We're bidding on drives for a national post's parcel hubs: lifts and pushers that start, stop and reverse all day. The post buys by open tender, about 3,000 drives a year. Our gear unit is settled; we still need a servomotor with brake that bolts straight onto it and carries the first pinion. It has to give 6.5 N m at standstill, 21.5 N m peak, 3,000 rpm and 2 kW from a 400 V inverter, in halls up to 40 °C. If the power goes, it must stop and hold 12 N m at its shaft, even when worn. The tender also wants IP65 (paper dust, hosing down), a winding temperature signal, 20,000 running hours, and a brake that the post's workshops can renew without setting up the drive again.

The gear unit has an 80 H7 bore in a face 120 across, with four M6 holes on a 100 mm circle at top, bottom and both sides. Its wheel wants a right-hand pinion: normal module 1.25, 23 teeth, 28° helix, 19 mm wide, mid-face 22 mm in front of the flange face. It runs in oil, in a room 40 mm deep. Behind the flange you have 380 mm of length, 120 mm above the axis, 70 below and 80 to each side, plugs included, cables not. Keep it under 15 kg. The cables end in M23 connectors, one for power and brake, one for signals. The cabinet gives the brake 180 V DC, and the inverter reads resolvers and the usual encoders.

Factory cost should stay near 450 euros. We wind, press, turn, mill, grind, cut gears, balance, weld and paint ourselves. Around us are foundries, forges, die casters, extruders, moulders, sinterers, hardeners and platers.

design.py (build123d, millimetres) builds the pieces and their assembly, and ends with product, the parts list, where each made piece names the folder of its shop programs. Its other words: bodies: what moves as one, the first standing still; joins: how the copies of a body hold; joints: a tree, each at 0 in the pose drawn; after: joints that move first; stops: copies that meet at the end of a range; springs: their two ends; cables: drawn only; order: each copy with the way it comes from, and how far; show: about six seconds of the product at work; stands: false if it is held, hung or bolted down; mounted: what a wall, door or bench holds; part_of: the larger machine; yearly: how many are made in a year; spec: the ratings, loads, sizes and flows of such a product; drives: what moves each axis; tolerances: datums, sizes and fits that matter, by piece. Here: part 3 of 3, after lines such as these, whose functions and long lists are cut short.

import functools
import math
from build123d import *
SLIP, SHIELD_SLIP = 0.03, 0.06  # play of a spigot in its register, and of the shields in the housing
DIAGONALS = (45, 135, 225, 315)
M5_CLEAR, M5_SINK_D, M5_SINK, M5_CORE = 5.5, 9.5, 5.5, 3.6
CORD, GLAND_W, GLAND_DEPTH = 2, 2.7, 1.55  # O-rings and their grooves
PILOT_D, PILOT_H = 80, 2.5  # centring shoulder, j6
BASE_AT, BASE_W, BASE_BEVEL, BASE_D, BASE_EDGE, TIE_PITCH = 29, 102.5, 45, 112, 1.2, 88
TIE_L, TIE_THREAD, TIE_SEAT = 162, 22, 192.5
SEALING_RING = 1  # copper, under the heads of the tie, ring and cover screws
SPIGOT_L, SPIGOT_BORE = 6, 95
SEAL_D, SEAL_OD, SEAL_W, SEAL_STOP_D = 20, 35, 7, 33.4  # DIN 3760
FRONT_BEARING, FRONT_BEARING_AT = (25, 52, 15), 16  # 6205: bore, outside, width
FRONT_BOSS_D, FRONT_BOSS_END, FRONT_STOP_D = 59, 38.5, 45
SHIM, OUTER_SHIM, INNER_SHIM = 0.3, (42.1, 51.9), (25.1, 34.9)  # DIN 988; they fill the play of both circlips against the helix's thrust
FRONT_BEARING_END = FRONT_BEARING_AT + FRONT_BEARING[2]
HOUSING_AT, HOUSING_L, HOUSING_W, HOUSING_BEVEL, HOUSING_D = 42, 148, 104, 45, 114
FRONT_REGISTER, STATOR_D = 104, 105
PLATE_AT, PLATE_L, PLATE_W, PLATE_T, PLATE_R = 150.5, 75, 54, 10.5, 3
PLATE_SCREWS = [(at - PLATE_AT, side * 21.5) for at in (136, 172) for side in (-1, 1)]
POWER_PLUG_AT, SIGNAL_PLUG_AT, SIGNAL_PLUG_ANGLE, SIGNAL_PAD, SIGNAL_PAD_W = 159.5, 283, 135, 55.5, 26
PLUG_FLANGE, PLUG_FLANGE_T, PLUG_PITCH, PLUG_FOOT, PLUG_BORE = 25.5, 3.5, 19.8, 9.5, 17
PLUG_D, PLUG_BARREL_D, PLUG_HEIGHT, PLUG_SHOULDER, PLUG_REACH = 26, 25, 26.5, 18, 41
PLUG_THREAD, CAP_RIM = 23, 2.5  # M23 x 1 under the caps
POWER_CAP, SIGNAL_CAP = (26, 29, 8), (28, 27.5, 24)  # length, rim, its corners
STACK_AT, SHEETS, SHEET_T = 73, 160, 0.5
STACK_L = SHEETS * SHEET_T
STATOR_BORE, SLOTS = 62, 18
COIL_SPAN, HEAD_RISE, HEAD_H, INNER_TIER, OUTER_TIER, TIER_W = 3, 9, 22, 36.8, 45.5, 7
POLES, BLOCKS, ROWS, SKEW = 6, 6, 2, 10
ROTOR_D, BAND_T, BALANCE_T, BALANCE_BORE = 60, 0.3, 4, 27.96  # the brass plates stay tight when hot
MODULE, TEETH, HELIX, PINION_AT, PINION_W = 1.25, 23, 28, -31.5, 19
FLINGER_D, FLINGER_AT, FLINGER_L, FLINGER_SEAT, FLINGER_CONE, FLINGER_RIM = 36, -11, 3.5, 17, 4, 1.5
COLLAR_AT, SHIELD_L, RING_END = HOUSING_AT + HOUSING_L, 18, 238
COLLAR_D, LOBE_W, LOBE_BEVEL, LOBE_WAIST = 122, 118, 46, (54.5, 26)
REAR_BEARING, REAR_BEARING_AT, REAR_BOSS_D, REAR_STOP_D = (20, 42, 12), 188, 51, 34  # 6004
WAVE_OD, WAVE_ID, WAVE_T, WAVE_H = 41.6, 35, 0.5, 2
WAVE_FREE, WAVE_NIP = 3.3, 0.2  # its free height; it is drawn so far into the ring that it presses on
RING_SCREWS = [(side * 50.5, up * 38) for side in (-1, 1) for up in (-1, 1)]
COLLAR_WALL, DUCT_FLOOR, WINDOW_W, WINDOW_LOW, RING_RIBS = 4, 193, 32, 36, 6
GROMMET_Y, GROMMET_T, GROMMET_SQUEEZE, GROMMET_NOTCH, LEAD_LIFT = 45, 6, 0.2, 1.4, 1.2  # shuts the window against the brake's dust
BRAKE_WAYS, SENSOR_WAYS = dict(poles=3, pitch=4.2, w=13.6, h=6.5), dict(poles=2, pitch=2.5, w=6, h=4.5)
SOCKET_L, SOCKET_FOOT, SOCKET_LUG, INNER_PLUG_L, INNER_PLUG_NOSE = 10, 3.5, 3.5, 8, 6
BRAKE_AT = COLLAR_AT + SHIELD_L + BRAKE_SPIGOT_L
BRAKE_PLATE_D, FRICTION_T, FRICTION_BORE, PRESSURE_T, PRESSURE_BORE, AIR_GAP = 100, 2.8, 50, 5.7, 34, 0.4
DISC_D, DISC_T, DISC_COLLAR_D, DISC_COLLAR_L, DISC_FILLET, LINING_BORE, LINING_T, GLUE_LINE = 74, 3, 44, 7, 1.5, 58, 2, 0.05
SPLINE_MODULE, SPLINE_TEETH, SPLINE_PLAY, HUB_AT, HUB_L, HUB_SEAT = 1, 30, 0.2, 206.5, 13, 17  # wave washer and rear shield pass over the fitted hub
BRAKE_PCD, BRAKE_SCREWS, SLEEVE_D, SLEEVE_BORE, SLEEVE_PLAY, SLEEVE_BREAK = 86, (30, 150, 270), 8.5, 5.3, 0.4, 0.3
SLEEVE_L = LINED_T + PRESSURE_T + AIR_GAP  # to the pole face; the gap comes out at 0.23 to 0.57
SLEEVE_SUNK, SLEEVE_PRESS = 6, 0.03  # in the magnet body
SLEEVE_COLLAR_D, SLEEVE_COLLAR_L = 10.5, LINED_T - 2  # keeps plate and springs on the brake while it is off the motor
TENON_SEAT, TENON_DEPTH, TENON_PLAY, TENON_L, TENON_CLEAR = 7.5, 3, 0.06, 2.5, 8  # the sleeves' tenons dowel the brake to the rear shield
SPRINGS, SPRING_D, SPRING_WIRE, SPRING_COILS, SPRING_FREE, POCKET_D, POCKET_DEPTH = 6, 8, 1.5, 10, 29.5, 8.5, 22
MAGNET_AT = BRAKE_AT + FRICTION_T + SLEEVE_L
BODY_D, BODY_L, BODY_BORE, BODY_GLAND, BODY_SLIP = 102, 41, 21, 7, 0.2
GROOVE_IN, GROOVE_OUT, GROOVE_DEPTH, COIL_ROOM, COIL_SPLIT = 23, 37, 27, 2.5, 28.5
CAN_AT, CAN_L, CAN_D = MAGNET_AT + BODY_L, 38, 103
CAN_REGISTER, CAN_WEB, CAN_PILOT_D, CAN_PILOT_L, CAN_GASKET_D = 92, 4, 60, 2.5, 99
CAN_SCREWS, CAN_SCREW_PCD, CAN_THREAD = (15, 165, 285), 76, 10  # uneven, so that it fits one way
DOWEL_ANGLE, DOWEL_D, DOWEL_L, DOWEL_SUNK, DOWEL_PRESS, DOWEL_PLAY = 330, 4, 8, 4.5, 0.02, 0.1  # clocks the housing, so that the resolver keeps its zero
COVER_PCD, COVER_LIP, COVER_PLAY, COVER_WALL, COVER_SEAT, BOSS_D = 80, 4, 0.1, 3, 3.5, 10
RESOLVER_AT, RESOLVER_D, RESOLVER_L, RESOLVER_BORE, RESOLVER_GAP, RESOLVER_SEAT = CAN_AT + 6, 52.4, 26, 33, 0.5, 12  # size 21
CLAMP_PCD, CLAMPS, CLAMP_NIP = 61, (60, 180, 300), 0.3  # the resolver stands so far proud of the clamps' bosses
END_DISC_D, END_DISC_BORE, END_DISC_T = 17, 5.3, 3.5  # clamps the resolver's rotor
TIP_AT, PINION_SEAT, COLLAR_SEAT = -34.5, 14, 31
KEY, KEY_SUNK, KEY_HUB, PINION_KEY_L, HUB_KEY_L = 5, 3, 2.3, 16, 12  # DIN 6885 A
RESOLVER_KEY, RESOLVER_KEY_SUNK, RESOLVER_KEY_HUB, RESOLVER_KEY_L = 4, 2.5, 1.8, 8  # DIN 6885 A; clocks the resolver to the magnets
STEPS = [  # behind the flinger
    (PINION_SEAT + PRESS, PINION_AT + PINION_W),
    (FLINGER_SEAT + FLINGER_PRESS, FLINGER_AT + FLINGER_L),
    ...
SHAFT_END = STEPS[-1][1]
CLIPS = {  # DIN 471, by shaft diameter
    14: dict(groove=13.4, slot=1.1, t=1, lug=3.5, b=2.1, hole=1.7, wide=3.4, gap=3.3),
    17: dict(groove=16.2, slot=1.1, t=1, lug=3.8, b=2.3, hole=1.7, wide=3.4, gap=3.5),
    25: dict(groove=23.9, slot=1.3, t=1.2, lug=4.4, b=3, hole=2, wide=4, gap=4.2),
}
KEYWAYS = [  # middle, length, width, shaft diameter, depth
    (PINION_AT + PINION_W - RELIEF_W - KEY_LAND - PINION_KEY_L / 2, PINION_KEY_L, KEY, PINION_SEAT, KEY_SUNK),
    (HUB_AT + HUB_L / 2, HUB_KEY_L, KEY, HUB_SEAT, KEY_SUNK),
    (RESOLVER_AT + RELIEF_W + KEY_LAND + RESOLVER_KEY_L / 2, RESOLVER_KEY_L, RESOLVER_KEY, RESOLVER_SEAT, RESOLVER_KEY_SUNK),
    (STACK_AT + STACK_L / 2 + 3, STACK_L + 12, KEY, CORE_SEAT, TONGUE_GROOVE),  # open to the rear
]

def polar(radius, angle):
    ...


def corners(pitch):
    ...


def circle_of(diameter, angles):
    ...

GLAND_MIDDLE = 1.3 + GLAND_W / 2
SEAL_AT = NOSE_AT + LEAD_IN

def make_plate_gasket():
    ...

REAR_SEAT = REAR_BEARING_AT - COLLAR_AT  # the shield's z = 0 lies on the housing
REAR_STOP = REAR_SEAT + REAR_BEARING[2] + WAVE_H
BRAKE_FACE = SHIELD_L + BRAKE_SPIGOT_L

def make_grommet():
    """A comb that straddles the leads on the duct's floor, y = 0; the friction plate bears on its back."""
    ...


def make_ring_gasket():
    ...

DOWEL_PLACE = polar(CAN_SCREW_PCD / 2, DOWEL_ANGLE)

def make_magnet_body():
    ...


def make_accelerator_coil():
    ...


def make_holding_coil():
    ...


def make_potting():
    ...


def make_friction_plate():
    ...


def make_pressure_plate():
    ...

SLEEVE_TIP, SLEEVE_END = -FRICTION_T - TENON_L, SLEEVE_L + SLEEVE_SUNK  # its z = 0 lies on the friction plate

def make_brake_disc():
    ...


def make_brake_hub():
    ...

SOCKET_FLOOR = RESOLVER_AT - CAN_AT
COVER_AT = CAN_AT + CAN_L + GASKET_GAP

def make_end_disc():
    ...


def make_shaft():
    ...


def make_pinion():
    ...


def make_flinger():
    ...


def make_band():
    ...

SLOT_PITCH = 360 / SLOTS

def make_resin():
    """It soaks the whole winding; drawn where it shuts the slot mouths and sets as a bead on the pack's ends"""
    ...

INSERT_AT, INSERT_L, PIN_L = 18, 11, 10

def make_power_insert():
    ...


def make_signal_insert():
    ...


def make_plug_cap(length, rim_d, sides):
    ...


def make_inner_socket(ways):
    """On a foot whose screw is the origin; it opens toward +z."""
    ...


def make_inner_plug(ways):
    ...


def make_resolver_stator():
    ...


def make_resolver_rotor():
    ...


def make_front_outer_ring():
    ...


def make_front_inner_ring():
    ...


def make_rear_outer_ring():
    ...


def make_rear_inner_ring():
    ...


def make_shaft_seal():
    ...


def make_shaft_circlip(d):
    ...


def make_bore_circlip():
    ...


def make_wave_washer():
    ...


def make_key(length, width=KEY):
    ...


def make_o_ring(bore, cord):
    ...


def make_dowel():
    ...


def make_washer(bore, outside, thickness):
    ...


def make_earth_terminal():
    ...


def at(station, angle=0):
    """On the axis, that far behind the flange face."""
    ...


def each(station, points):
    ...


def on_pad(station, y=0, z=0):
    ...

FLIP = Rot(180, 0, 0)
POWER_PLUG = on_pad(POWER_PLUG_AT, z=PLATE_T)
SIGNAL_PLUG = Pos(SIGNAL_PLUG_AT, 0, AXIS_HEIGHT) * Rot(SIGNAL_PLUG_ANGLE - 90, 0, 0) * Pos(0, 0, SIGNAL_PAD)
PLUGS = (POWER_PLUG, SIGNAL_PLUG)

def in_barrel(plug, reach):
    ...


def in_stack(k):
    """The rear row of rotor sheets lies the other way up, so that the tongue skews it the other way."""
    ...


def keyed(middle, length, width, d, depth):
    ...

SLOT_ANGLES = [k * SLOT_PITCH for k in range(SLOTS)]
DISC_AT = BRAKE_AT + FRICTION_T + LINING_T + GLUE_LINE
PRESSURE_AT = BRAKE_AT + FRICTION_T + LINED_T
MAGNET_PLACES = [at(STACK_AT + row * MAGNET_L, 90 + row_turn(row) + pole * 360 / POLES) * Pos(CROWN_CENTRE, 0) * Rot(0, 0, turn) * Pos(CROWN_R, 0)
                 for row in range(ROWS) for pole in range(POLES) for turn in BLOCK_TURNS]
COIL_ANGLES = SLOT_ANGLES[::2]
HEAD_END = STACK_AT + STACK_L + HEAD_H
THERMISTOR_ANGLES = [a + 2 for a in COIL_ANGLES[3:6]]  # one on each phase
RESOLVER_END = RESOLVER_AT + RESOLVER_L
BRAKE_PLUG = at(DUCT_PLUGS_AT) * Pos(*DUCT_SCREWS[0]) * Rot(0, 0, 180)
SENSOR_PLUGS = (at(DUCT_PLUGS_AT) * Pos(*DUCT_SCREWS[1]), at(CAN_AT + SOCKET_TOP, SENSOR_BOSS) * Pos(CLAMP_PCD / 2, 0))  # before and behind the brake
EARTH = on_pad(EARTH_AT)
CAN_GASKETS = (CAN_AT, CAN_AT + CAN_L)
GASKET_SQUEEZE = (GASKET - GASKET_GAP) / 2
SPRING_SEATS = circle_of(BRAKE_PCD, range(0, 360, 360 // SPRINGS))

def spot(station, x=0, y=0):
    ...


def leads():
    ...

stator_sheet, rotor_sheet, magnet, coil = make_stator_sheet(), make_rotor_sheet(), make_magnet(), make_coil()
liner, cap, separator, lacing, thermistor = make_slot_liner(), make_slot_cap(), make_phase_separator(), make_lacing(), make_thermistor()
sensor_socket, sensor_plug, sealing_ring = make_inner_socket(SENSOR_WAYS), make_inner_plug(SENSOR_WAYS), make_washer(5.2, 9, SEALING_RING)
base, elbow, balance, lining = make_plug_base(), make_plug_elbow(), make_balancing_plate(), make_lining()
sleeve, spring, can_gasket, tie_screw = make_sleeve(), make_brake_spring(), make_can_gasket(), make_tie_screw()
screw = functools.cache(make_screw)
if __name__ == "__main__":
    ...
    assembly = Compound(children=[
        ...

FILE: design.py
        *[at(STACK_AT, a) * cap for a in SLOT_ANGLES],  # Slot cap
        *[at(STACK_AT, a) * coil for a in COIL_ANGLES],  # Stator coil
        *[at(station, a) * separator for a in COIL_ANGLES for station in (STACK_AT - HEAD_H, STACK_AT + STACK_L + HEAD_RISE)],  # Phase separator
        *[place * lacing for a in COIL_ANGLES for place in (at(STACK_AT, a + SLOT_PITCH / 2) * FLIP, at(STACK_AT + STACK_L, a + SLOT_PITCH / 2))],  # Lacing
        *[at(HEAD_END, a) * Pos(OUTER_TIER, 0) * thermistor for a in THERMISTOR_ANGLES],  # Thermistor
        at(STACK_AT) * make_resin(),  # Impregnating resin-1
        at(0) * make_shaft(),  # Shaft-1
        *[in_stack(k) * rotor_sheet for k in range(SHEETS)],  # Rotor sheet
        *[place * magnet for place in MAGNET_PLACES],  # Rotor magnet
        *[at(station) * balance for station in (STACK_AT - BALANCE_T, STACK_AT + STACK_L)],  # Balancing plate
        at(STACK_AT - BALANCE_T) * make_band(),  # Rotor band-1
        at(FRONT_BEARING_AT) * make_front_outer_ring(),  # Front bearing outer ring-1
        at(FRONT_BEARING_AT) * make_front_inner_ring(),  # Front bearing inner ring-1
        at(FRONT_BEARING_END) * make_washer(*OUTER_SHIM, SHIM),  # Outer shim-1
        at(FRONT_BEARING_END) * make_washer(*INNER_SHIM, SHIM),  # Inner shim-1
        at(FRONT_BEARING_END + SHIM) * make_bore_circlip(),  # Bore circlip-1
        at(FRONT_BEARING_AT - CLIPS[25]["t"]) * make_shaft_circlip(25),  # Bearing circlip-1
        at(REAR_BEARING_AT) * make_rear_outer_ring(),  # Rear bearing outer ring-1
        at(REAR_BEARING_AT) * make_rear_inner_ring(),  # Rear bearing inner ring-1
        at(REAR_BEARING_AT + REAR_BEARING[2] - WAVE_NIP) * make_wave_washer(),  # Wave washer-1
        at(SEAL_AT + SEAL_W) * FLIP * make_shaft_seal(),  # Shaft seal-1
        at(FLINGER_AT) * make_flinger(),  # Oil flinger-1
        keyed(*KEYWAYS[0]) * make_key(PINION_KEY_L),  # Pinion key-1
        at(PINION_AT) * make_pinion(),  # Pinion-1
        at(PINION_AT - CLIPS[14]["t"]) * make_shaft_circlip(14),  # Pinion circlip-1
        keyed(*KEYWAYS[1]) * make_key(HUB_KEY_L),  # Hub key-1
        at(HUB_AT) * make_brake_hub(),  # Brake hub-1
        at(HUB_AT + HUB_L) * make_shaft_circlip(17),  # Hub circlip-1
        at(BRAKE_AT) * make_friction_plate(),  # Friction plate-1
        at(DISC_AT) * make_brake_disc(),  # Brake disc-1
        *[at(station) * lining for station in (BRAKE_AT + FRICTION_T, PRESSURE_AT - LINING_T)],  # Brake lining
        at(PRESSURE_AT) * make_pressure_plate(),  # Pressure plate-1
        *[place * sleeve for place in each(BRAKE_AT + FRICTION_T, circle_of(BRAKE_PCD, BRAKE_SCREWS))],  # Spacer sleeve
        *[place * spring for place in each(MAGNET_AT - AIR_GAP, SPRING_SEATS)],  # Brake spring
        at(MAGNET_AT) * make_magnet_body(),  # Brake magnet body-1
        at(MAGNET_AT) * make_accelerator_coil(),  # Brake accelerator coil-1
        at(MAGNET_AT) * make_holding_coil(),  # Brake holding coil-1
        at(MAGNET_AT) * make_potting(),  # Coil potting-1
        BRAKE_PLUG * make_inner_socket(BRAKE_WAYS),  # Brake socket-1
        BRAKE_PLUG * make_inner_plug(BRAKE_WAYS),  # Brake plug-1
        *[place * sensor_socket for place in SENSOR_PLUGS],  # Thermistor socket
        *[place * sensor_plug for place in SENSOR_PLUGS],  # Thermistor plug
        at(DUCT_FLOOR) * Pos(0, GROMMET_Y + GROMMET_T) * Rot(90, 0, 0) * make_grommet(),  # Lead grommet-1
        at(CAN_AT - DOWEL_SUNK) * Pos(*DOWEL_PLACE) * make_dowel(),  # Dowel-1
        keyed(*KEYWAYS[2]) * make_key(RESOLVER_KEY_L, RESOLVER_KEY),  # Resolver key-1
        at(RESOLVER_AT) * make_resolver_stator(),  # Resolver stator-1
        at(RESOLVER_AT) * make_resolver_rotor(),  # Resolver rotor-1
        *[plug * base for plug in PLUGS],  # Connector flange
        *[plug * elbow for plug in PLUGS],  # Connector elbow
        in_barrel(POWER_PLUG, INSERT_AT) * make_power_insert(),  # Power insert-1
        in_barrel(SIGNAL_PLUG, INSERT_AT) * make_signal_insert(),  # Signal insert-1
        in_barrel(POWER_PLUG, PLUG_SHOULDER) * make_plug_cap(*POWER_CAP),  # Power cap-1
        in_barrel(SIGNAL_PLUG, PLUG_SHOULDER) * make_plug_cap(*SIGNAL_CAP),  # Signal cap-1
        EARTH * make_earth_terminal(),  # Earth terminal-1
        at(HOUSING_AT + GLAND_MIDDLE) * make_o_ring(FRONT_REGISTER - 2 * CORD, CORD),  # Front O-ring-1
        at(COLLAR_AT - GLAND_MIDDLE) * make_o_ring(STATOR_D - 2 * CORD, CORD),  # Rear O-ring-1
        at(MAGNET_AT + BODY_GLAND + GLAND_W / 2) * make_o_ring(BODY_D - 2 * CORD, CORD),  # Brake O-ring-1
        *[plug * Pos(0, 0, 0.6) * make_o_ring(19, 1.5) for plug in PLUGS],  # Connector O-ring
        on_pad(PLATE_AT, z=-GASKET_SQUEEZE) * make_plate_gasket(),  # Plate gasket-1
        at(COLLAR_AT + SHIELD_L - GASKET_SQUEEZE) * make_ring_gasket(),  # Ring gasket-1
        *[at(station - GASKET_SQUEEZE) * can_gasket for station in CAN_GASKETS],  # Cover gasket
        *[place * tie_screw for place in each(TIE_SEAT + SEALING_RING, corners(TIE_PITCH))],  # Tie screw
        *[place * sealing_ring for place in each(TIE_SEAT, corners(TIE_PITCH)) + each(RING_END - M5_SINK, RING_SCREWS) + each(COVER_AT + COVER_SEAT, circle_of(COVER_PCD, DIAGONALS))],  # Sealing ring
        *[place * screw(5, 65) for place in each(CAN_AT - M5_SINK, circle_of(BRAKE_PCD, BRAKE_SCREWS))],  # Brake screw, thread lock
        *[place * screw(5, 35) for place in each(RING_END - M5_SINK + SEALING_RING, RING_SCREWS)],  # Ring screw
        *[place * screw(5, 12) for place in each(CAN_AT + CAN_WEB, circle_of(CAN_SCREW_PCD, CAN_SCREWS))],  # Resolver housing screw, thread lock
        *[place * screw(5, 16) for place in each(COVER_AT + COVER_SEAT + SEALING_RING, circle_of(COVER_PCD, DIAGONALS))],  # Cover screw
        *[on_pad(PLATE_AT + x, y, PLATE_T) * screw(5, 16) for x, y in PLATE_SCREWS],  # Plate screw
        *[plug * Pos(x, y, PLUG_FLANGE_T) * screw(3, 8) for plug in PLUGS for x, y in corners(PLUG_PITCH)],  # Connector screw
        *[place * Pos(0, 0, SOCKET_FOOT) * screw(3, 8) for place in (BRAKE_PLUG, *SENSOR_PLUGS)],  # Socket screw
        at(RESOLVER_END) * make_end_disc(),  # End disc-1
        at(RESOLVER_END + END_DISC_T) * screw(5, 12),  # Resolver screw, thread lock-1
        *[place * make_washer(4.3, 12, 1) for place in each(RESOLVER_END, circle_of(CLAMP_PCD, CLAMPS))],  # Clamp washer
        *[place * screw(4, 8) for place in each(RESOLVER_END + 1, circle_of(CLAMP_PCD, CLAMPS))],  # Clamp screw, thread lock
        EARTH * Pos(0, 0, 0.75) * make_washer(4.3, 8, 0.5),  # Earth washer-1
        EARTH * Pos(0, 0, 1.25) * screw(4, 6),  # Earth screw-1
    ])


# ---------------------------------------------------------------- product

PAINT = "#5b6567 paint"  # blue-grey, two-part, sprayed on the finished motor with the flange face masked; listed piece by piece
FRONT, REAR, UP = [-1, 0, 0], [1, 0, 0], [0, 0, 1]
SIGNAL_OUT = [0, *polar(1, SIGNAL_PLUG_ANGLE)]


def named(piece, count):
    return [f"{piece}-{k + 1}" for k in range(count)]


def made(folder, material, finish, **more):
    return {"folder": folder, "material": material, "finish": finish, **more}


def bought(name, material, finish, grams, **more):
    return {"bought": name, "material": material, "finish": finish, "grams": grams, **more}


def put(copies, way, travel):
    return {"put": [copies] if isinstance(copies, str) else copies, "from": way, "travel": travel}


def in_place(copy, how):
    return {"put": [copy], "in_place": how}


def m5(male, start, end):
    return {"male": male, "d": 5, "pitch": 0.8, "from": start, "to": end}


def m23(male, start, end):
    return [{"male": male, "d": PLUG_THREAD, "pitch": 1, "from": start, "to": end}]


def held(datums, *features):
    return {"general": "ISO 2768-mK", "datums": datums, "features": list(features)}


def fit(d, z, size, position=None):
    return {"at": [0, -d / 2, z], "size": size, **({"position": position} if position else {})}


def level(d, z, either_way):
    return {"at": [0, -d / 2, z], "place": either_way}


def dowel_seats(d, z):
    return [{"at": [x, y, z], "d": d, "size": "H7", "position": 0.03} for x, y in circle_of(BRAKE_PCD, BRAKE_SCREWS)]


STATOR_SHEETS, ROTOR_SHEETS = named("Stator sheet", SHEETS), named("Rotor sheet", SHEETS)
MAGNETS, COILS = named("Rotor magnet", len(MAGNET_PLACES)), named("Stator coil", len(COIL_ANGLES))
LINERS, CAPS, LACINGS, SEPARATORS = (named(piece, SLOTS) for piece in ("Slot liner", "Slot cap", "Lacing", "Phase separator"))
SLEEVES, SEALING_RINGS = named("Spacer sleeve", len(BRAKE_SCREWS)), named("Sealing ring", 12)
CONNECTOR = "angled swivel connector M23 x 1, flange 25, 630 V 30 A, IP67, in two parts: the head latches into the fitted flange"
RESOLVER = "two-pole resolver, size 21, bore 12 with keyway, 7 V 7 kHz"
FRONT_BEARING_NAME = "ball bearing 6205-2RS, 25 x 52 x 15, clearance C3, sealed, greased for life, 150 C"
REAR_BEARING_NAME = "ball bearing 6004-2RS, 20 x 42 x 12, clearance C3, sealed, greased for life, 150 C"
BRAKE_CONNECTOR = "keyed plug and socket, 3 poles, pitch 4.2, 600 V 9 A"
SENSOR_CONNECTOR = "keyed plug and socket, 2 poles, pitch 2.5, 250 V 3 A"

product = {
    "name": "Synchronous servomotor with brake, resolver and pinion, 6.5 N m",
    "yearly": 3000,
    "part_of": "gearmotor",
    "stands": False,
    "mounted": ["Front shield-1"],
    "pieces": {
        "Housing": made("housing", "aluminium 6063-T6", PAINT),
        "Front shield": made("front_shield", "aluminium A380", PAINT, threads=[m5(False, [x, y, HOUSING_AT], [x, y, BASE_AT]) for x, y in corners(TIE_PITCH)]),
        "Rear shield": made("rear_shield", "aluminium A380", PAINT),
        "Guide ring": made("guide_ring", "aluminium A380", PAINT),
        "Resolver housing": made("resolver_housing", "aluminium A380", PAINT),
        "Rear cover": made("rear_cover", "aluminium A380", PAINT),
        "Plug plate": made("plug_plate", "aluminium A380", PAINT),
        "Nameplate": made("nameplate", "aluminium 1050-H14", "anodised aluminium"),
        "Stator sheet": made("stator_sheet", "electrical steel M400-50A", "grey steel"),
        "Slot liner": made("slot_liner", "PET", "white plastic"),
        "Slot cap": made("slot_cap", "PET", "white plastic"),
        "Phase separator": made("phase_separator", "PET", "white plastic"),
        "Impregnating resin": bought("epoxy impregnating resin, class F, for inverter duty", "epoxy resin", "#b98a3c plastic", 60),
        "Stator coil": bought("enamelled copper wire 0.85 mm, class F, 68 turns", "copper", "copper", 105),
        "Lacing": bought("polyester lacing tape 2 x 0.8", "fabric", "white plastic", 0.1),
        "Thermistor": bought("PTC thermistor 150 C, DIN 44082", "epoxy", "black plastic", 0.2),
        "Shaft": made("shaft", "steel 42CrMo4", "bright steel"),  # bar quenched and tempered to at least 1,000 MPa, then turned
        "Rotor sheet": made("rotor_sheet", "electrical steel M400-50A", "grey steel"),
        "Rotor magnet": bought("block magnet NdFeB N38UH 40 x 3.8 x 3", "neodymium", "nickel", 3.4),
        "Balancing plate": made("balancing_plate", "brass C360", "brass"),
        "Rotor band": bought("resin-bonded glass banding tape 0.3", "glass fibre", "#cfc79a plastic", 9),  # drawn round, without the resin that fills it out to the crowned poles
        "Front bearing outer ring": bought(FRONT_BEARING_NAME, "bearing steel 100Cr6", "bright steel", 92),
        "Front bearing inner ring": bought(FRONT_BEARING_NAME, "bearing steel 100Cr6", "bright steel", 38),
        "Rear bearing outer ring": bought(REAR_BEARING_NAME, "bearing steel 100Cr6", "bright steel", 48),
        "Rear bearing inner ring": bought(REAR_BEARING_NAME, "bearing steel 100Cr6", "bright steel", 21),
        "Outer shim": bought("shim ring 42 x 52 x 0.3, steel, DIN 988", "steel", "bright steel", 1.7),  # each shim is picked from 0.1 to 0.5, so that its circlip just goes in
        "Inner shim": bought("shim ring 25 x 35 x 0.3, steel, DIN 988", "steel", "bright steel", 1.1),
        "Bore circlip": bought("bore circlip DIN 472 52 x 2, groove 55 x 2.15", "spring steel", "blackened spring steel", 8.8),
        "Bearing circlip": bought("shaft circlip DIN 471 25 x 1.2, groove 23.9 x 1.3", "spring steel", "blackened spring steel", 1.8),
        "Pinion circlip": bought("shaft circlip DIN 471 14 x 1, groove 13.4 x 1.1", "spring steel", "blackened spring steel", 0.65),
        "Hub circlip": bought("shaft circlip DIN 471 17 x 1, groove 16.2 x 1.1", "spring steel", "blackened spring steel", 0.8),
        "Wave washer": bought(f"wave spring washer for bearing 6004, 41.6 x 35 x 0.5, free height {WAVE_FREE}, 75 N at {WAVE_H}", "spring steel", "bright steel", 1.6, flexible=True),
        "Shaft seal": bought("rotary shaft seal 20 x 35 x 7, type A, fkm", "rubber FKM", "black rubber", 9),
        "Oil flinger": made("oil_flinger", "free-cutting steel 11SMnPb30", "zinc steel"),
        "Pinion key": bought("parallel key DIN6885 A 5 x 5 x 16, steel C45", "steel C45", "bright steel", 2.9),
        "Hub key": bought("parallel key DIN6885 A 5 x 5 x 12, steel C45", "steel C45", "bright steel", 2.1),
        "Resolver key": bought("parallel key DIN6885 A 4 x 4 x 8, steel C45", "steel C45", "bright steel", 0.9),
        "Pinion": made("pinion", "case-hardening steel 16MnCr5", "#8a7355 steel"),
        "Brake hub": made("brake_hub", "steel C45", "grey steel"),
        "Friction plate": made("friction_plate", "steel C45", "bright steel"),
        "Brake disc": made("brake_disc", "aluminium 7075-T6", "anodised aluminium"),
        "Brake lining": made("brake_lining", "bakelite", "dark brown plastic"),
        "Pressure plate": made("pressure_plate", "mild steel S235", "grey steel"),
        "Spacer sleeve": made("spacer_sleeve", "free-cutting steel 11SMnPb30", "bright steel"),
        "Brake spring": made("brake_spring", "spring steel", "blackened steel"),
        "Brake magnet body": made("magnet_body", "ductile iron", PAINT),
        "Brake accelerator coil": bought("enamelled copper wire 0.224 mm, class F, 840 turns, 62 ohms", "copper", "copper", 50),
        "Brake holding coil": bought("enamelled copper wire 0.125 mm, class F, 5400 turns, 1520 ohms; 14 N m brake, 180 V DC 20 W", "copper", "copper", 117),
        "Coil potting": bought("epoxy potting resin, class F", "epoxy resin", "black plastic", 34),  # the coils' bobbin is drawn as part of it
        "Brake socket": bought(BRAKE_CONNECTOR, "PA6-GF30 V0", "white plastic", 2),
        "Brake plug": bought(BRAKE_CONNECTOR, "PA6-GF30 V0", "white plastic", 1.5),
        "Thermistor socket": bought(SENSOR_CONNECTOR, "PA6-GF30 V0", "white plastic", 0.5),
        "Thermistor plug": bought(SENSOR_CONNECTOR, "PA6-GF30 V0", "white plastic", 0.4),
        "Lead grommet": made("lead_grommet", "silicone", "black rubber"),
        "Dowel": {"bought": "ISO2338 4x8"},
        "Resolver stator": bought(RESOLVER, "steel", "bright steel", 190),
        "Resolver rotor": bought(RESOLVER, "steel", "copper", 90),
        "Connector flange": bought(CONNECTOR, "zinc", PAINT, 17),
        "Connector elbow": bought(CONNECTOR, "zinc", PAINT, 75, threads=m23(True, [PLUG_SHOULDER, 0, PLUG_HEIGHT], [PLUG_REACH, 0, PLUG_HEIGHT])),
        "Power insert": bought("M23 contact insert, 3 + PE + 4 pins, 630 V 30 A", "PA6-GF30 V0", "black plastic", 9),
        "Signal insert": bought("M23 contact insert, 12 pins, 160 V 7 A", "PA6-GF30 V0", "black plastic", 7),

        "Power cap": bought("protective cap M23 x 1, eight-sided rim", "HDPE", PAINT, 3.5, threads=m23(False, [0, 0, 0], [0, 0, POWER_CAP[0] - 2])),
        "Signal cap": bought("protective cap M23 x 1, round rim", "HDPE", PAINT, 3.5, threads=m23(False, [0, 0, 0], [0, 0, SIGNAL_CAP[0] - 2])),
        "Earth terminal": bought("crimp ring terminal M4, bare, 0.5-1.5 mm2", "copper, tinned", "tin", 0.6),
        "Front O-ring": {"bought": "ORING 100x2", "material": "rubber NBR"},
        "Rear O-ring": {"bought": "ORING 101x2", "material": "rubber NBR"},
        "Brake O-ring": {"bought": "ORING 98x2", "material": "rubber NBR"},
        "Connector O-ring": {"bought": "ORING 19x1.5", "material": "rubber NBR"},
        "Plate gasket": made("plate_gasket", "rubber NBR", "black rubber"),
        "Ring gasket": made("ring_gasket", "rubber NBR", "black rubber"),
        "Cover gasket": made("cover_gasket", "rubber NBR", "black rubber"),
        "Tie screw": made("tie_screw", "bolt steel 23MnB4", "zinc steel", threads=[m5(True, [0, 0, TIE_THREAD - TIE_L], [0, 0, -TIE_L])]),
        "Sealing ring": bought("flat sealing ring DIN 7603 5 x 9 x 1, copper, for M5", "copper", "copper", 0.4),
        "Brake screw, thread lock": {"bought": "ISO4762 M5x65"},
        "Ring screw": {"bought": "ISO4762 M5x35", "finish": PAINT},
        "Resolver housing screw, thread lock": {"bought": "ISO4762 M5x12"},
        "Cover screw": {"bought": "ISO4762 M5x16", "finish": PAINT},
        "Plate screw": {"bought": "ISO4762 M5x16", "finish": PAINT},
        "Connector screw": {"bought": "ISO4762 M3x8", "finish": PAINT},
        "Socket screw": {"bought": "ISO4762 M3x8"},
        "Resolver screw, thread lock": {"bought": "ISO4762 M5x12"},
        "Clamp screw, thread lock": {"bought": "ISO4762 M4x8"},
        "Earth screw": {"bought": "ISO4762 M4x6"},
        "End disc": made("end_disc", "free-cutting steel 11SMnPb30", "bright steel"),
        "Clamp washer": bought("large washer ISO 7093 M4, 4.3 x 12 x 1", "steel", "zinc steel", 0.8),  # drawn flat; tightened, it tilts from the resolver onto its boss
        "Earth washer": bought("serrated lock washer DIN 6798 A 4.3", "spring steel", "zinc steel", 0.1),
    },
    "bodies": {
        "stator": ["Housing-1"],
        "rotor": ["Shaft-1", *ROTOR_SHEETS, *MAGNETS, *named("Balancing plate", 2), "Rotor band-1", "Front bearing inner ring-1", "Rear bearing inner ring-1", "Inner shim-1", "Bearing circlip-1", "Oil flinger-1",
                  "Pinion key-1", "Pinion-1", "Pinion circlip-1", "Hub key-1", "Brake hub-1", "Hub circlip-1", "Resolver key-1", "Resolver rotor-1", "End disc-1", "Resolver screw, thread lock-1"],
        "brake disc": ["Brake disc-1", *named("Brake lining", 2)],
        "pressure plate": ["Pressure plate-1"],
    },
    "joins": [
        *[[sheet, "Housing-1", "press"] for sheet in STATOR_SHEETS],  # shrunk in
        *[[sheet, behind, "weld"] for sheet, behind in zip(STATOR_SHEETS, STATOR_SHEETS[1:])],  # three laser seams along the clamped pack
        *[[sheet, "Shaft-1", "press"] for sheet in ROTOR_SHEETS],
        *[[liner, STATOR_SHEETS[0], "glue"] for liner in LINERS],  # the impregnating resin bonds them to every sheet
        *[[coil, LINERS[(2 * k + side) % SLOTS], "glue"] for k, coil in enumerate(COILS) for side in (0, COIL_SPAN)],
        *[[cap, liner, "glue"] for cap, liner in zip(CAPS, LINERS)],
        *[[separator, COILS[k // 2], "glue"] for k, separator in enumerate(SEPARATORS)],
        *[["Impregnating resin-1", cap, "glue"] for cap in CAPS],
        *[[tape, COILS[k // 2], "tie"] for k, tape in enumerate(LACINGS)],
        *[[bead, coil, "glue"] for bead, coil in zip(named("Thermistor", 3), COILS[3:6])],  # tied into the head before it is impregnated
        *[[magnet, ROTOR_SHEETS[k // (POLES * BLOCKS) * (SHEETS - 1)], "magnet"] for k, magnet in enumerate(MAGNETS)],  # glued to the flats of 80 sheets each, and magnetised after banding
        *[[plate, "Shaft-1", "press"] for plate in named("Balancing plate", 2)],
        ["Rotor band-1", "Balancing plate-1", "tie"],  # wound over the magnets and both plates, and cured
        ["Front bearing inner ring-1", "Shaft-1", "press"],
        ["Rear bearing inner ring-1", "Shaft-1", "press"],
        ["Bore circlip-1", "Front shield-1", "snap"],
        *[[f"{clip} circlip-1", "Shaft-1", "snap"] for clip in ("Bearing", "Pinion", "Hub")],
        ["Shaft seal-1", "Front shield-1", "press"],  # its rubber rim is drawn as squeezed
        ["Oil flinger-1", "Shaft-1", "press"],
        ["Pinion-1", "Shaft-1", "press"],
        ["Brake hub-1", "Shaft-1", "press"],
        *[[lining, "Brake disc-1", "glue"] for lining in named("Brake lining", 2)],
        *[[sleeve, "Brake magnet body-1", "press"] for sleeve in SLEEVES],
        ["Dowel-1", "Brake magnet body-1", "press"],
        ["Coil potting-1", "Brake magnet body-1", "glue"],
        ["Coil potting-1", "Brake accelerator coil-1", "glue"],
        ["Coil potting-1", "Brake holding coil-1", "glue"],
        ["Power insert-1", "Connector elbow-1", "press"],  # latched in its shell
        ["Signal insert-1", "Connector elbow-2", "press"],  # latched in its shell
        ["Nameplate-1", "Housing-1", "glue"],
    ],
    "joints": [
        {"name": "shaft", "type": "hinge", "on": "stator", "moves": "rotor", "at": spot(0), "axis": REAR, "after": {"brake": AIR_GAP}},
        {"name": "brake", "type": "slide", "on": "stator", "moves": "pressure plate", "at": spot(PRESSURE_AT), "axis": REAR, "range": [0, AIR_GAP]},  # with new linings; it may grow to 0.8 as they wear
        {"name": "disc float", "type": "slide", "on": "rotor", "moves": "brake disc", "at": spot(DISC_AT), "axis": REAR, "range": [0, AIR_GAP], "after": {"brake": AIR_GAP}},
    ],
    "stops": [
        {"joint": "brake", "at": 0, "between": ["Pressure plate-1", "Brake lining-2"]},
        {"joint": "brake", "at": AIR_GAP, "between": ["Pressure plate-1", "Brake magnet body-1"]},
        {"joint": "disc float", "at": 0, "between": ["Brake lining-1", "Friction plate-1"]},
        {"joint": "disc float", "at": AIR_GAP, "between": ["Brake lining-2", "Pressure plate-1"]},
    ],
    "springs": [{"copy": copy, "from": ["pressure plate", spot(MAGNET_AT - AIR_GAP, x, y)], "to": ["stator", spot(MAGNET_AT + POCKET_DEPTH, x, y)]} for copy, (x, y) in zip(named("Brake spring", SPRINGS), SPRING_SEATS)],
    # 1.5 N m per A and 100 V per 1,000 rpm: 4.3 A at standstill, 17 A at most; 3,000 rpm
    "drives": [{"joint": "shaft", "by": ["Stator coil-1", "Rotor band-1"], "rated": 6.5, "peak": 21.5, "speed": 18000, "brake": True}],
    # Fuses, inverter, brake rectifier and stop circuit stand in the cabinet; a loss of power closes the brake.
    # Power plug: 400 V three-phase from the inverter, 4.3 A and 17 A peak, U, V, W to the coils (1.5 mm2), earth to the housing's own screw.
    # Power plug: 180 V DC, 0.11 A (2.9 A for 0.15 s to pull in) from the rectifier, three leads through the brake plug to the two brake coils.
    # Signal plug: 7 V 7 kHz, 40 mA from the inverter to the resolver, with sine and cosine back (six leads); 2.5 V to the three thermistors (two leads, with plugs of their own before and behind the brake).
    # The leads are drawn singly, without the sleeves that bundle them and guard them at each opening
    "cables": leads(),
    "order": [
        {"group": "stator", "steps": [
            {"put": STATOR_SHEETS[:1]},
            *[put(sheet, REAR, 5) for sheet in STATOR_SHEETS[1:]],  # on a mandrel, to the pack's length; then welded
            put(LINERS, REAR, 100),
            put(CAPS, REAR, 100),  # they go in with the coils
            *[in_place(coil, "wound") for coil in COILS],  # wound on a former and pulled in through the slot mouths
            put(SEPARATORS[::2], FRONT, 20),
            put(SEPARATORS[1::2], REAR, 20),
            put(named("Thermistor", 3), REAR, 10),
            *[in_place(tape, "tied") for tape in LACINGS],
            in_place("Impregnating resin-1", "poured"),  # trickled on and cured
        ]},
        {"put": ["Housing-1"]},
        put("@stator", REAR, 150),  # into the housing at 200 C, which opens it by 0.44
        {"group": "front", "steps": [
            {"put": ["Front shield-1"]},
            put(["Front bearing inner ring-1", "Front bearing outer ring-1"], REAR, 40),
            put("Outer shim-1", REAR, 25),
            put("Bore circlip-1", REAR, 25),
            put("Front O-ring-1", REAR, 10),
        ]},
        {"group": "rotor", "steps": [  # the anvil always bears on the shaft itself, so that no force passes through the balls
            {"put": ["Shaft-1"]},
            put("Balancing plate-1", REAR, 240),
            *[put(sheet, REAR, 230) for sheet in ROTOR_SHEETS],  # stacked on a mandrel and pressed on as two packs
            put("Balancing plate-2", REAR, 160),
            *[put(magnet, list(place.x_axis.direction), 10) for magnet, place in zip(MAGNETS, MAGNET_PLACES)],
            in_place("Rotor band-1", "wound"),
            put("Inner shim-1", FRONT, 70),  # from here the shaft stands in a tube, on the rear bearing's bare shoulder
            put("@front", FRONT, 90),  # by a sleeve through the seal's bore, on the inner ring
            put("Bearing circlip-1", FRONT, 55),
            put("Shaft seal-1", FRONT, 45),
            put("Oil flinger-1", FRONT, 35),
            put("Pinion key-1", UP, 10),
            put("Pinion-1", FRONT, 30),  # at 150 C
            put("Pinion circlip-1", FRONT, 8),
            put(["Rear bearing inner ring-1", "Rear bearing outer ring-1"], REAR, 120),  # turned over, on the shaft's tip, which stands proud of the pinion
            put("Hub key-1", UP, 10),
            put("Brake hub-1", REAR, 95),
            put("Hub circlip-1", REAR, 80),
        ]},
        put("@rotor", FRONT, 260),
        {"group": "rear", "steps": [
            {"put": ["Rear shield-1"]},
            put("Rear O-ring-1", FRONT, 10),
            put("Wave washer-1", FRONT, 25),
        ]},
        put("@rear", REAR, 120),  # the two sockets come through its window on their leads
        put(SEALING_RINGS[:4], REAR, 25),
        put(named("Tie screw", 4), REAR, 185),
        put(["Brake socket-1", "Thermistor socket-1"], REAR, 20),
        put(named("Socket screw", 2), REAR, 25),
        put("Lead grommet-1", REAR, 25),
        put("Friction plate-1", REAR, 90),
        {"group": "disc", "steps": [{"put": ["Brake disc-1"]}, put("Brake lining-1", FRONT, 12), put("Brake lining-2", REAR, 5)]},  # cured between platens that close on stops, to the lined thickness
        put("@disc", REAR, 95),
        {"group": "coil", "steps": [{"put": ["Brake accelerator coil-1"]}, in_place("Brake holding coil-1", "wound")]},
        {"group": "brake", "steps": [
            {"put": ["Brake magnet body-1"]},
            put("@coil", FRONT, 30),
            in_place("Coil potting-1", "poured"),
            put("Brake O-ring-1", FRONT, 15),
            put(named("Brake spring", SPRINGS), FRONT, 25),
            put("Pressure plate-1", FRONT, 10),
            put(SLEEVES, FRONT, 25),  # pressed home against the springs, they close the brake as a unit; its gap is gauged here
            put("Dowel-1", REAR, 10),
        ]},
        put("@brake", REAR, 90),
        put(named("Brake screw, thread lock", 3), REAR, 75),
        put(["Brake plug-1", "Thermistor plug-1"], REAR, 20),
        put("Ring gasket-1", REAR, 95),
        put("Guide ring-1", REAR, 95),
        put(SEALING_RINGS[4:8], REAR, 10),
        put(named("Ring screw", 4), REAR, 45),
        put("Resolver key-1", UP, 10),
        put("Resolver rotor-1", REAR, 40),
        put("End disc-1", REAR, 15),
        put("Resolver screw, thread lock-1", REAR, 25),
        {"group": "feedback", "steps": [  # wired on the bench; it comes off as one, and keeps its zero
            {"put": ["Resolver housing-1"]},
            put("Cover gasket-1", FRONT, 8),
            put("Resolver stator-1", REAR, 40),
            put(named("Clamp washer", 3), REAR, 15),
            put(named("Clamp screw, thread lock", 3), REAR, 20),  # tightened once the stator is turned to zero, with direct current in the winding
            put("Thermistor socket-2", REAR, 15),
            put("Socket screw-3", REAR, 20),
            put("Connector O-ring-2", SIGNAL_OUT, 5),
            put("Connector flange-2", SIGNAL_OUT, 10),
            put(named("Connector screw", 8)[4:], SIGNAL_OUT, 20),
            put("Connector elbow-2", SIGNAL_OUT, 15),
            put("Signal insert-1", REAR, 30),  # the crimped leads are drawn out through the elbow and latched into it first
        ]},
        put("@feedback", REAR, 40),
        put(named("Resolver housing screw, thread lock", 3), REAR, 50),
        put("Thermistor plug-2", REAR, 15),
        put("Cover gasket-2", REAR, 10),
        put("Rear cover-1", REAR, 20),
        put(SEALING_RINGS[8:], REAR, 35),
        put(named("Cover screw", 4), REAR, 50),
        put("Earth terminal-1", UP, 10),
        put("Earth washer-1", UP, 10),
        put("Earth screw-1", UP, 15),
        put("Plate gasket-1", UP, 15),
        put("Plug plate-1", UP, 20),
        put(named("Plate screw", 4), UP, 25),
        put("Connector O-ring-1", UP, 10),
        put("Connector flange-1", UP, 15),
        put(named("Connector screw", 4), UP, 20),
        put("Connector elbow-1", UP, 15),
        put("Power insert-1", REAR, 30),
        put("Power cap-1", REAR, 30),
        put("Signal cap-1", REAR, 30),
        put("Nameplate-1", UP, 10),
    ],
    "show": [
        {"move": {"brake": AIR_GAP}, "seconds": 0.4},
        {"move": {"disc float": AIR_GAP / 2}, "seconds": 0.1},
        {"move": {"shaft": 720}, "seconds": 2.2},
        {"move": {"shaft": 450}, "seconds": 1.2},
        {"move": {"shaft": 0}, "seconds": 1.6},
        {"move": {"disc float": 0}, "seconds": 0.1},
        {"move": {"brake": 0}, "seconds": 0.4},
    ],
    "tolerances": {  # sizes as drawn. The lengths hold the wave washer's room to 0.3 and the resolver's two parts to 0.45 either way
        "Housing": held([[0, -HOUSING_W / 2 - 2, HOUSING_L], [0, -STATOR_D / 2, HOUSING_L / 2]],
                        fit(STATOR_D, HOUSING_L / 2, "H7"), fit(FRONT_REGISTER, SPIGOT_L, "H7", 0.03), level(HOUSING_W + 4, 0, 0.05)),
        "Front shield": held([[0, -BASE_D / 2 + 2, HOUSING_AT], [0, (SHIELD_SLIP - FRONT_REGISTER) / 2, HOUSING_AT + 0.6]],
                             fit(FRONT_BEARING[1], FRONT_BEARING_AT + 5, "H6", 0.03), level(FRONT_STOP_D + 3, FRONT_BEARING_AT, 0.05), fit(PILOT_D, -1, "js6", 0.04)),
        "Rear shield": held([[0, -COLLAR_D / 2 + 4, 0], [0, (SHIELD_SLIP - STATOR_D) / 2, -0.6]],
                            fit(REAR_BEARING[1], REAR_SEAT + 5, "H6", 0.03), level(REAR_STOP_D + 4, REAR_STOP, 0.05), level(LINING_BORE, BRAKE_FACE, 0.05), *dowel_seats(TENON_SEAT, BRAKE_FACE - TENON_L / 2)),
        "Shaft": held([[0, 1 - COLLAR_SEAT / 2, FRONT_BEARING_END + SHIM], [0, -STEPS[3][0] / 2, FRONT_BEARING_AT + 5]],
                      fit(STEPS[3][0], FRONT_BEARING_AT + 5, "js5"), fit(STEPS[7][0], REAR_BEARING_AT + 5, "js5", 0.02), fit(STEPS[10][0], SHAFT_END - 5, "js6", 0.02),
                      level(STEPS[7][0] + 2, REAR_BEARING_AT, 0.1), level(HUB_SEAT + 1, HUB_AT, 0.1), level(RESOLVER_SEAT + 2, RESOLVER_AT, 0.1)),
        "Friction plate": held([[0, -LINING_BORE / 2, 0]], level(LINING_BORE, FRICTION_T, 0.02)),
        "Brake disc": held([[0, -LINING_BORE / 2, 0]], level(LINING_BORE, DISC_T, 0.02)),
        "Brake lining": held([[0, -LINING_BORE / 2 - 4, 0]], level(LINING_BORE + 8, LINING_T, 0.02)),
        "Pressure plate": held([[0, -LINING_BORE / 2, 0]], level(LINING_BORE, PRESSURE_T, 0.02)),
        "Spacer sleeve": held([[0, 0.5 - SLEEVE_COLLAR_D / 2, 0], [0, -(SLEEVE_D + SLEEVE_PRESS) / 2, SLEEVE_L]],
                              fit(SLEEVE_D + SLEEVE_PRESS, SLEEVE_L, "js6"), fit(TENON_SEAT - TENON_PLAY, -FRICTION_T, "h7", 0.02), level(SLEEVE_BORE + 1, SLEEVE_END, 0.02)),
        "Brake magnet body": held([[0, -GROOVE_IN + 5, 0], [0, (BODY_SLIP - BODY_D) / 2, BODY_L / 2]],
                                  *dowel_seats(SLEEVE_D, SLEEVE_SUNK / 2), level(BRAKE_PCD - SLEEVE_D + 1.5, SLEEVE_SUNK, 0.03), fit(CAN_PILOT_D, BODY_L - 1.5, "H7", 0.03), level(CAN_PILOT_D + 6, BODY_L, 0.05)),
        "Resolver housing": held([[0, -CAN_SCREW_PCD / 2, 0], [0, (SLIP - CAN_PILOT_D) / 2, -1]],
                                 fit(CAN_PILOT_D - SLIP, -1, "js6"), fit(RESOLVER_D + SLIP, SOCKET_FLOOR + 10, "js6", 0.03), level(RESOLVER_D - 2, SOCKET_FLOOR, 0.05)),
    },
    "spec": {
        "grams": 13000,
        "volts": 400,
        "watts": 2000,
        "ip": 65,
        "rpm": 3000,
        "mates": [["Front shield-1", "PCD 100"]],
        "loads": [{"joint": "shaft", "newton_metres": 21.5}, {"on": "Pinion-1", "newtons": 1600, "way": [0.44, 0.9, 0], "at": spot(PINION_AT + PINION_W / 2)}],  # the mesh at peak torque: 1,430 N across, 700 N along
    },
}
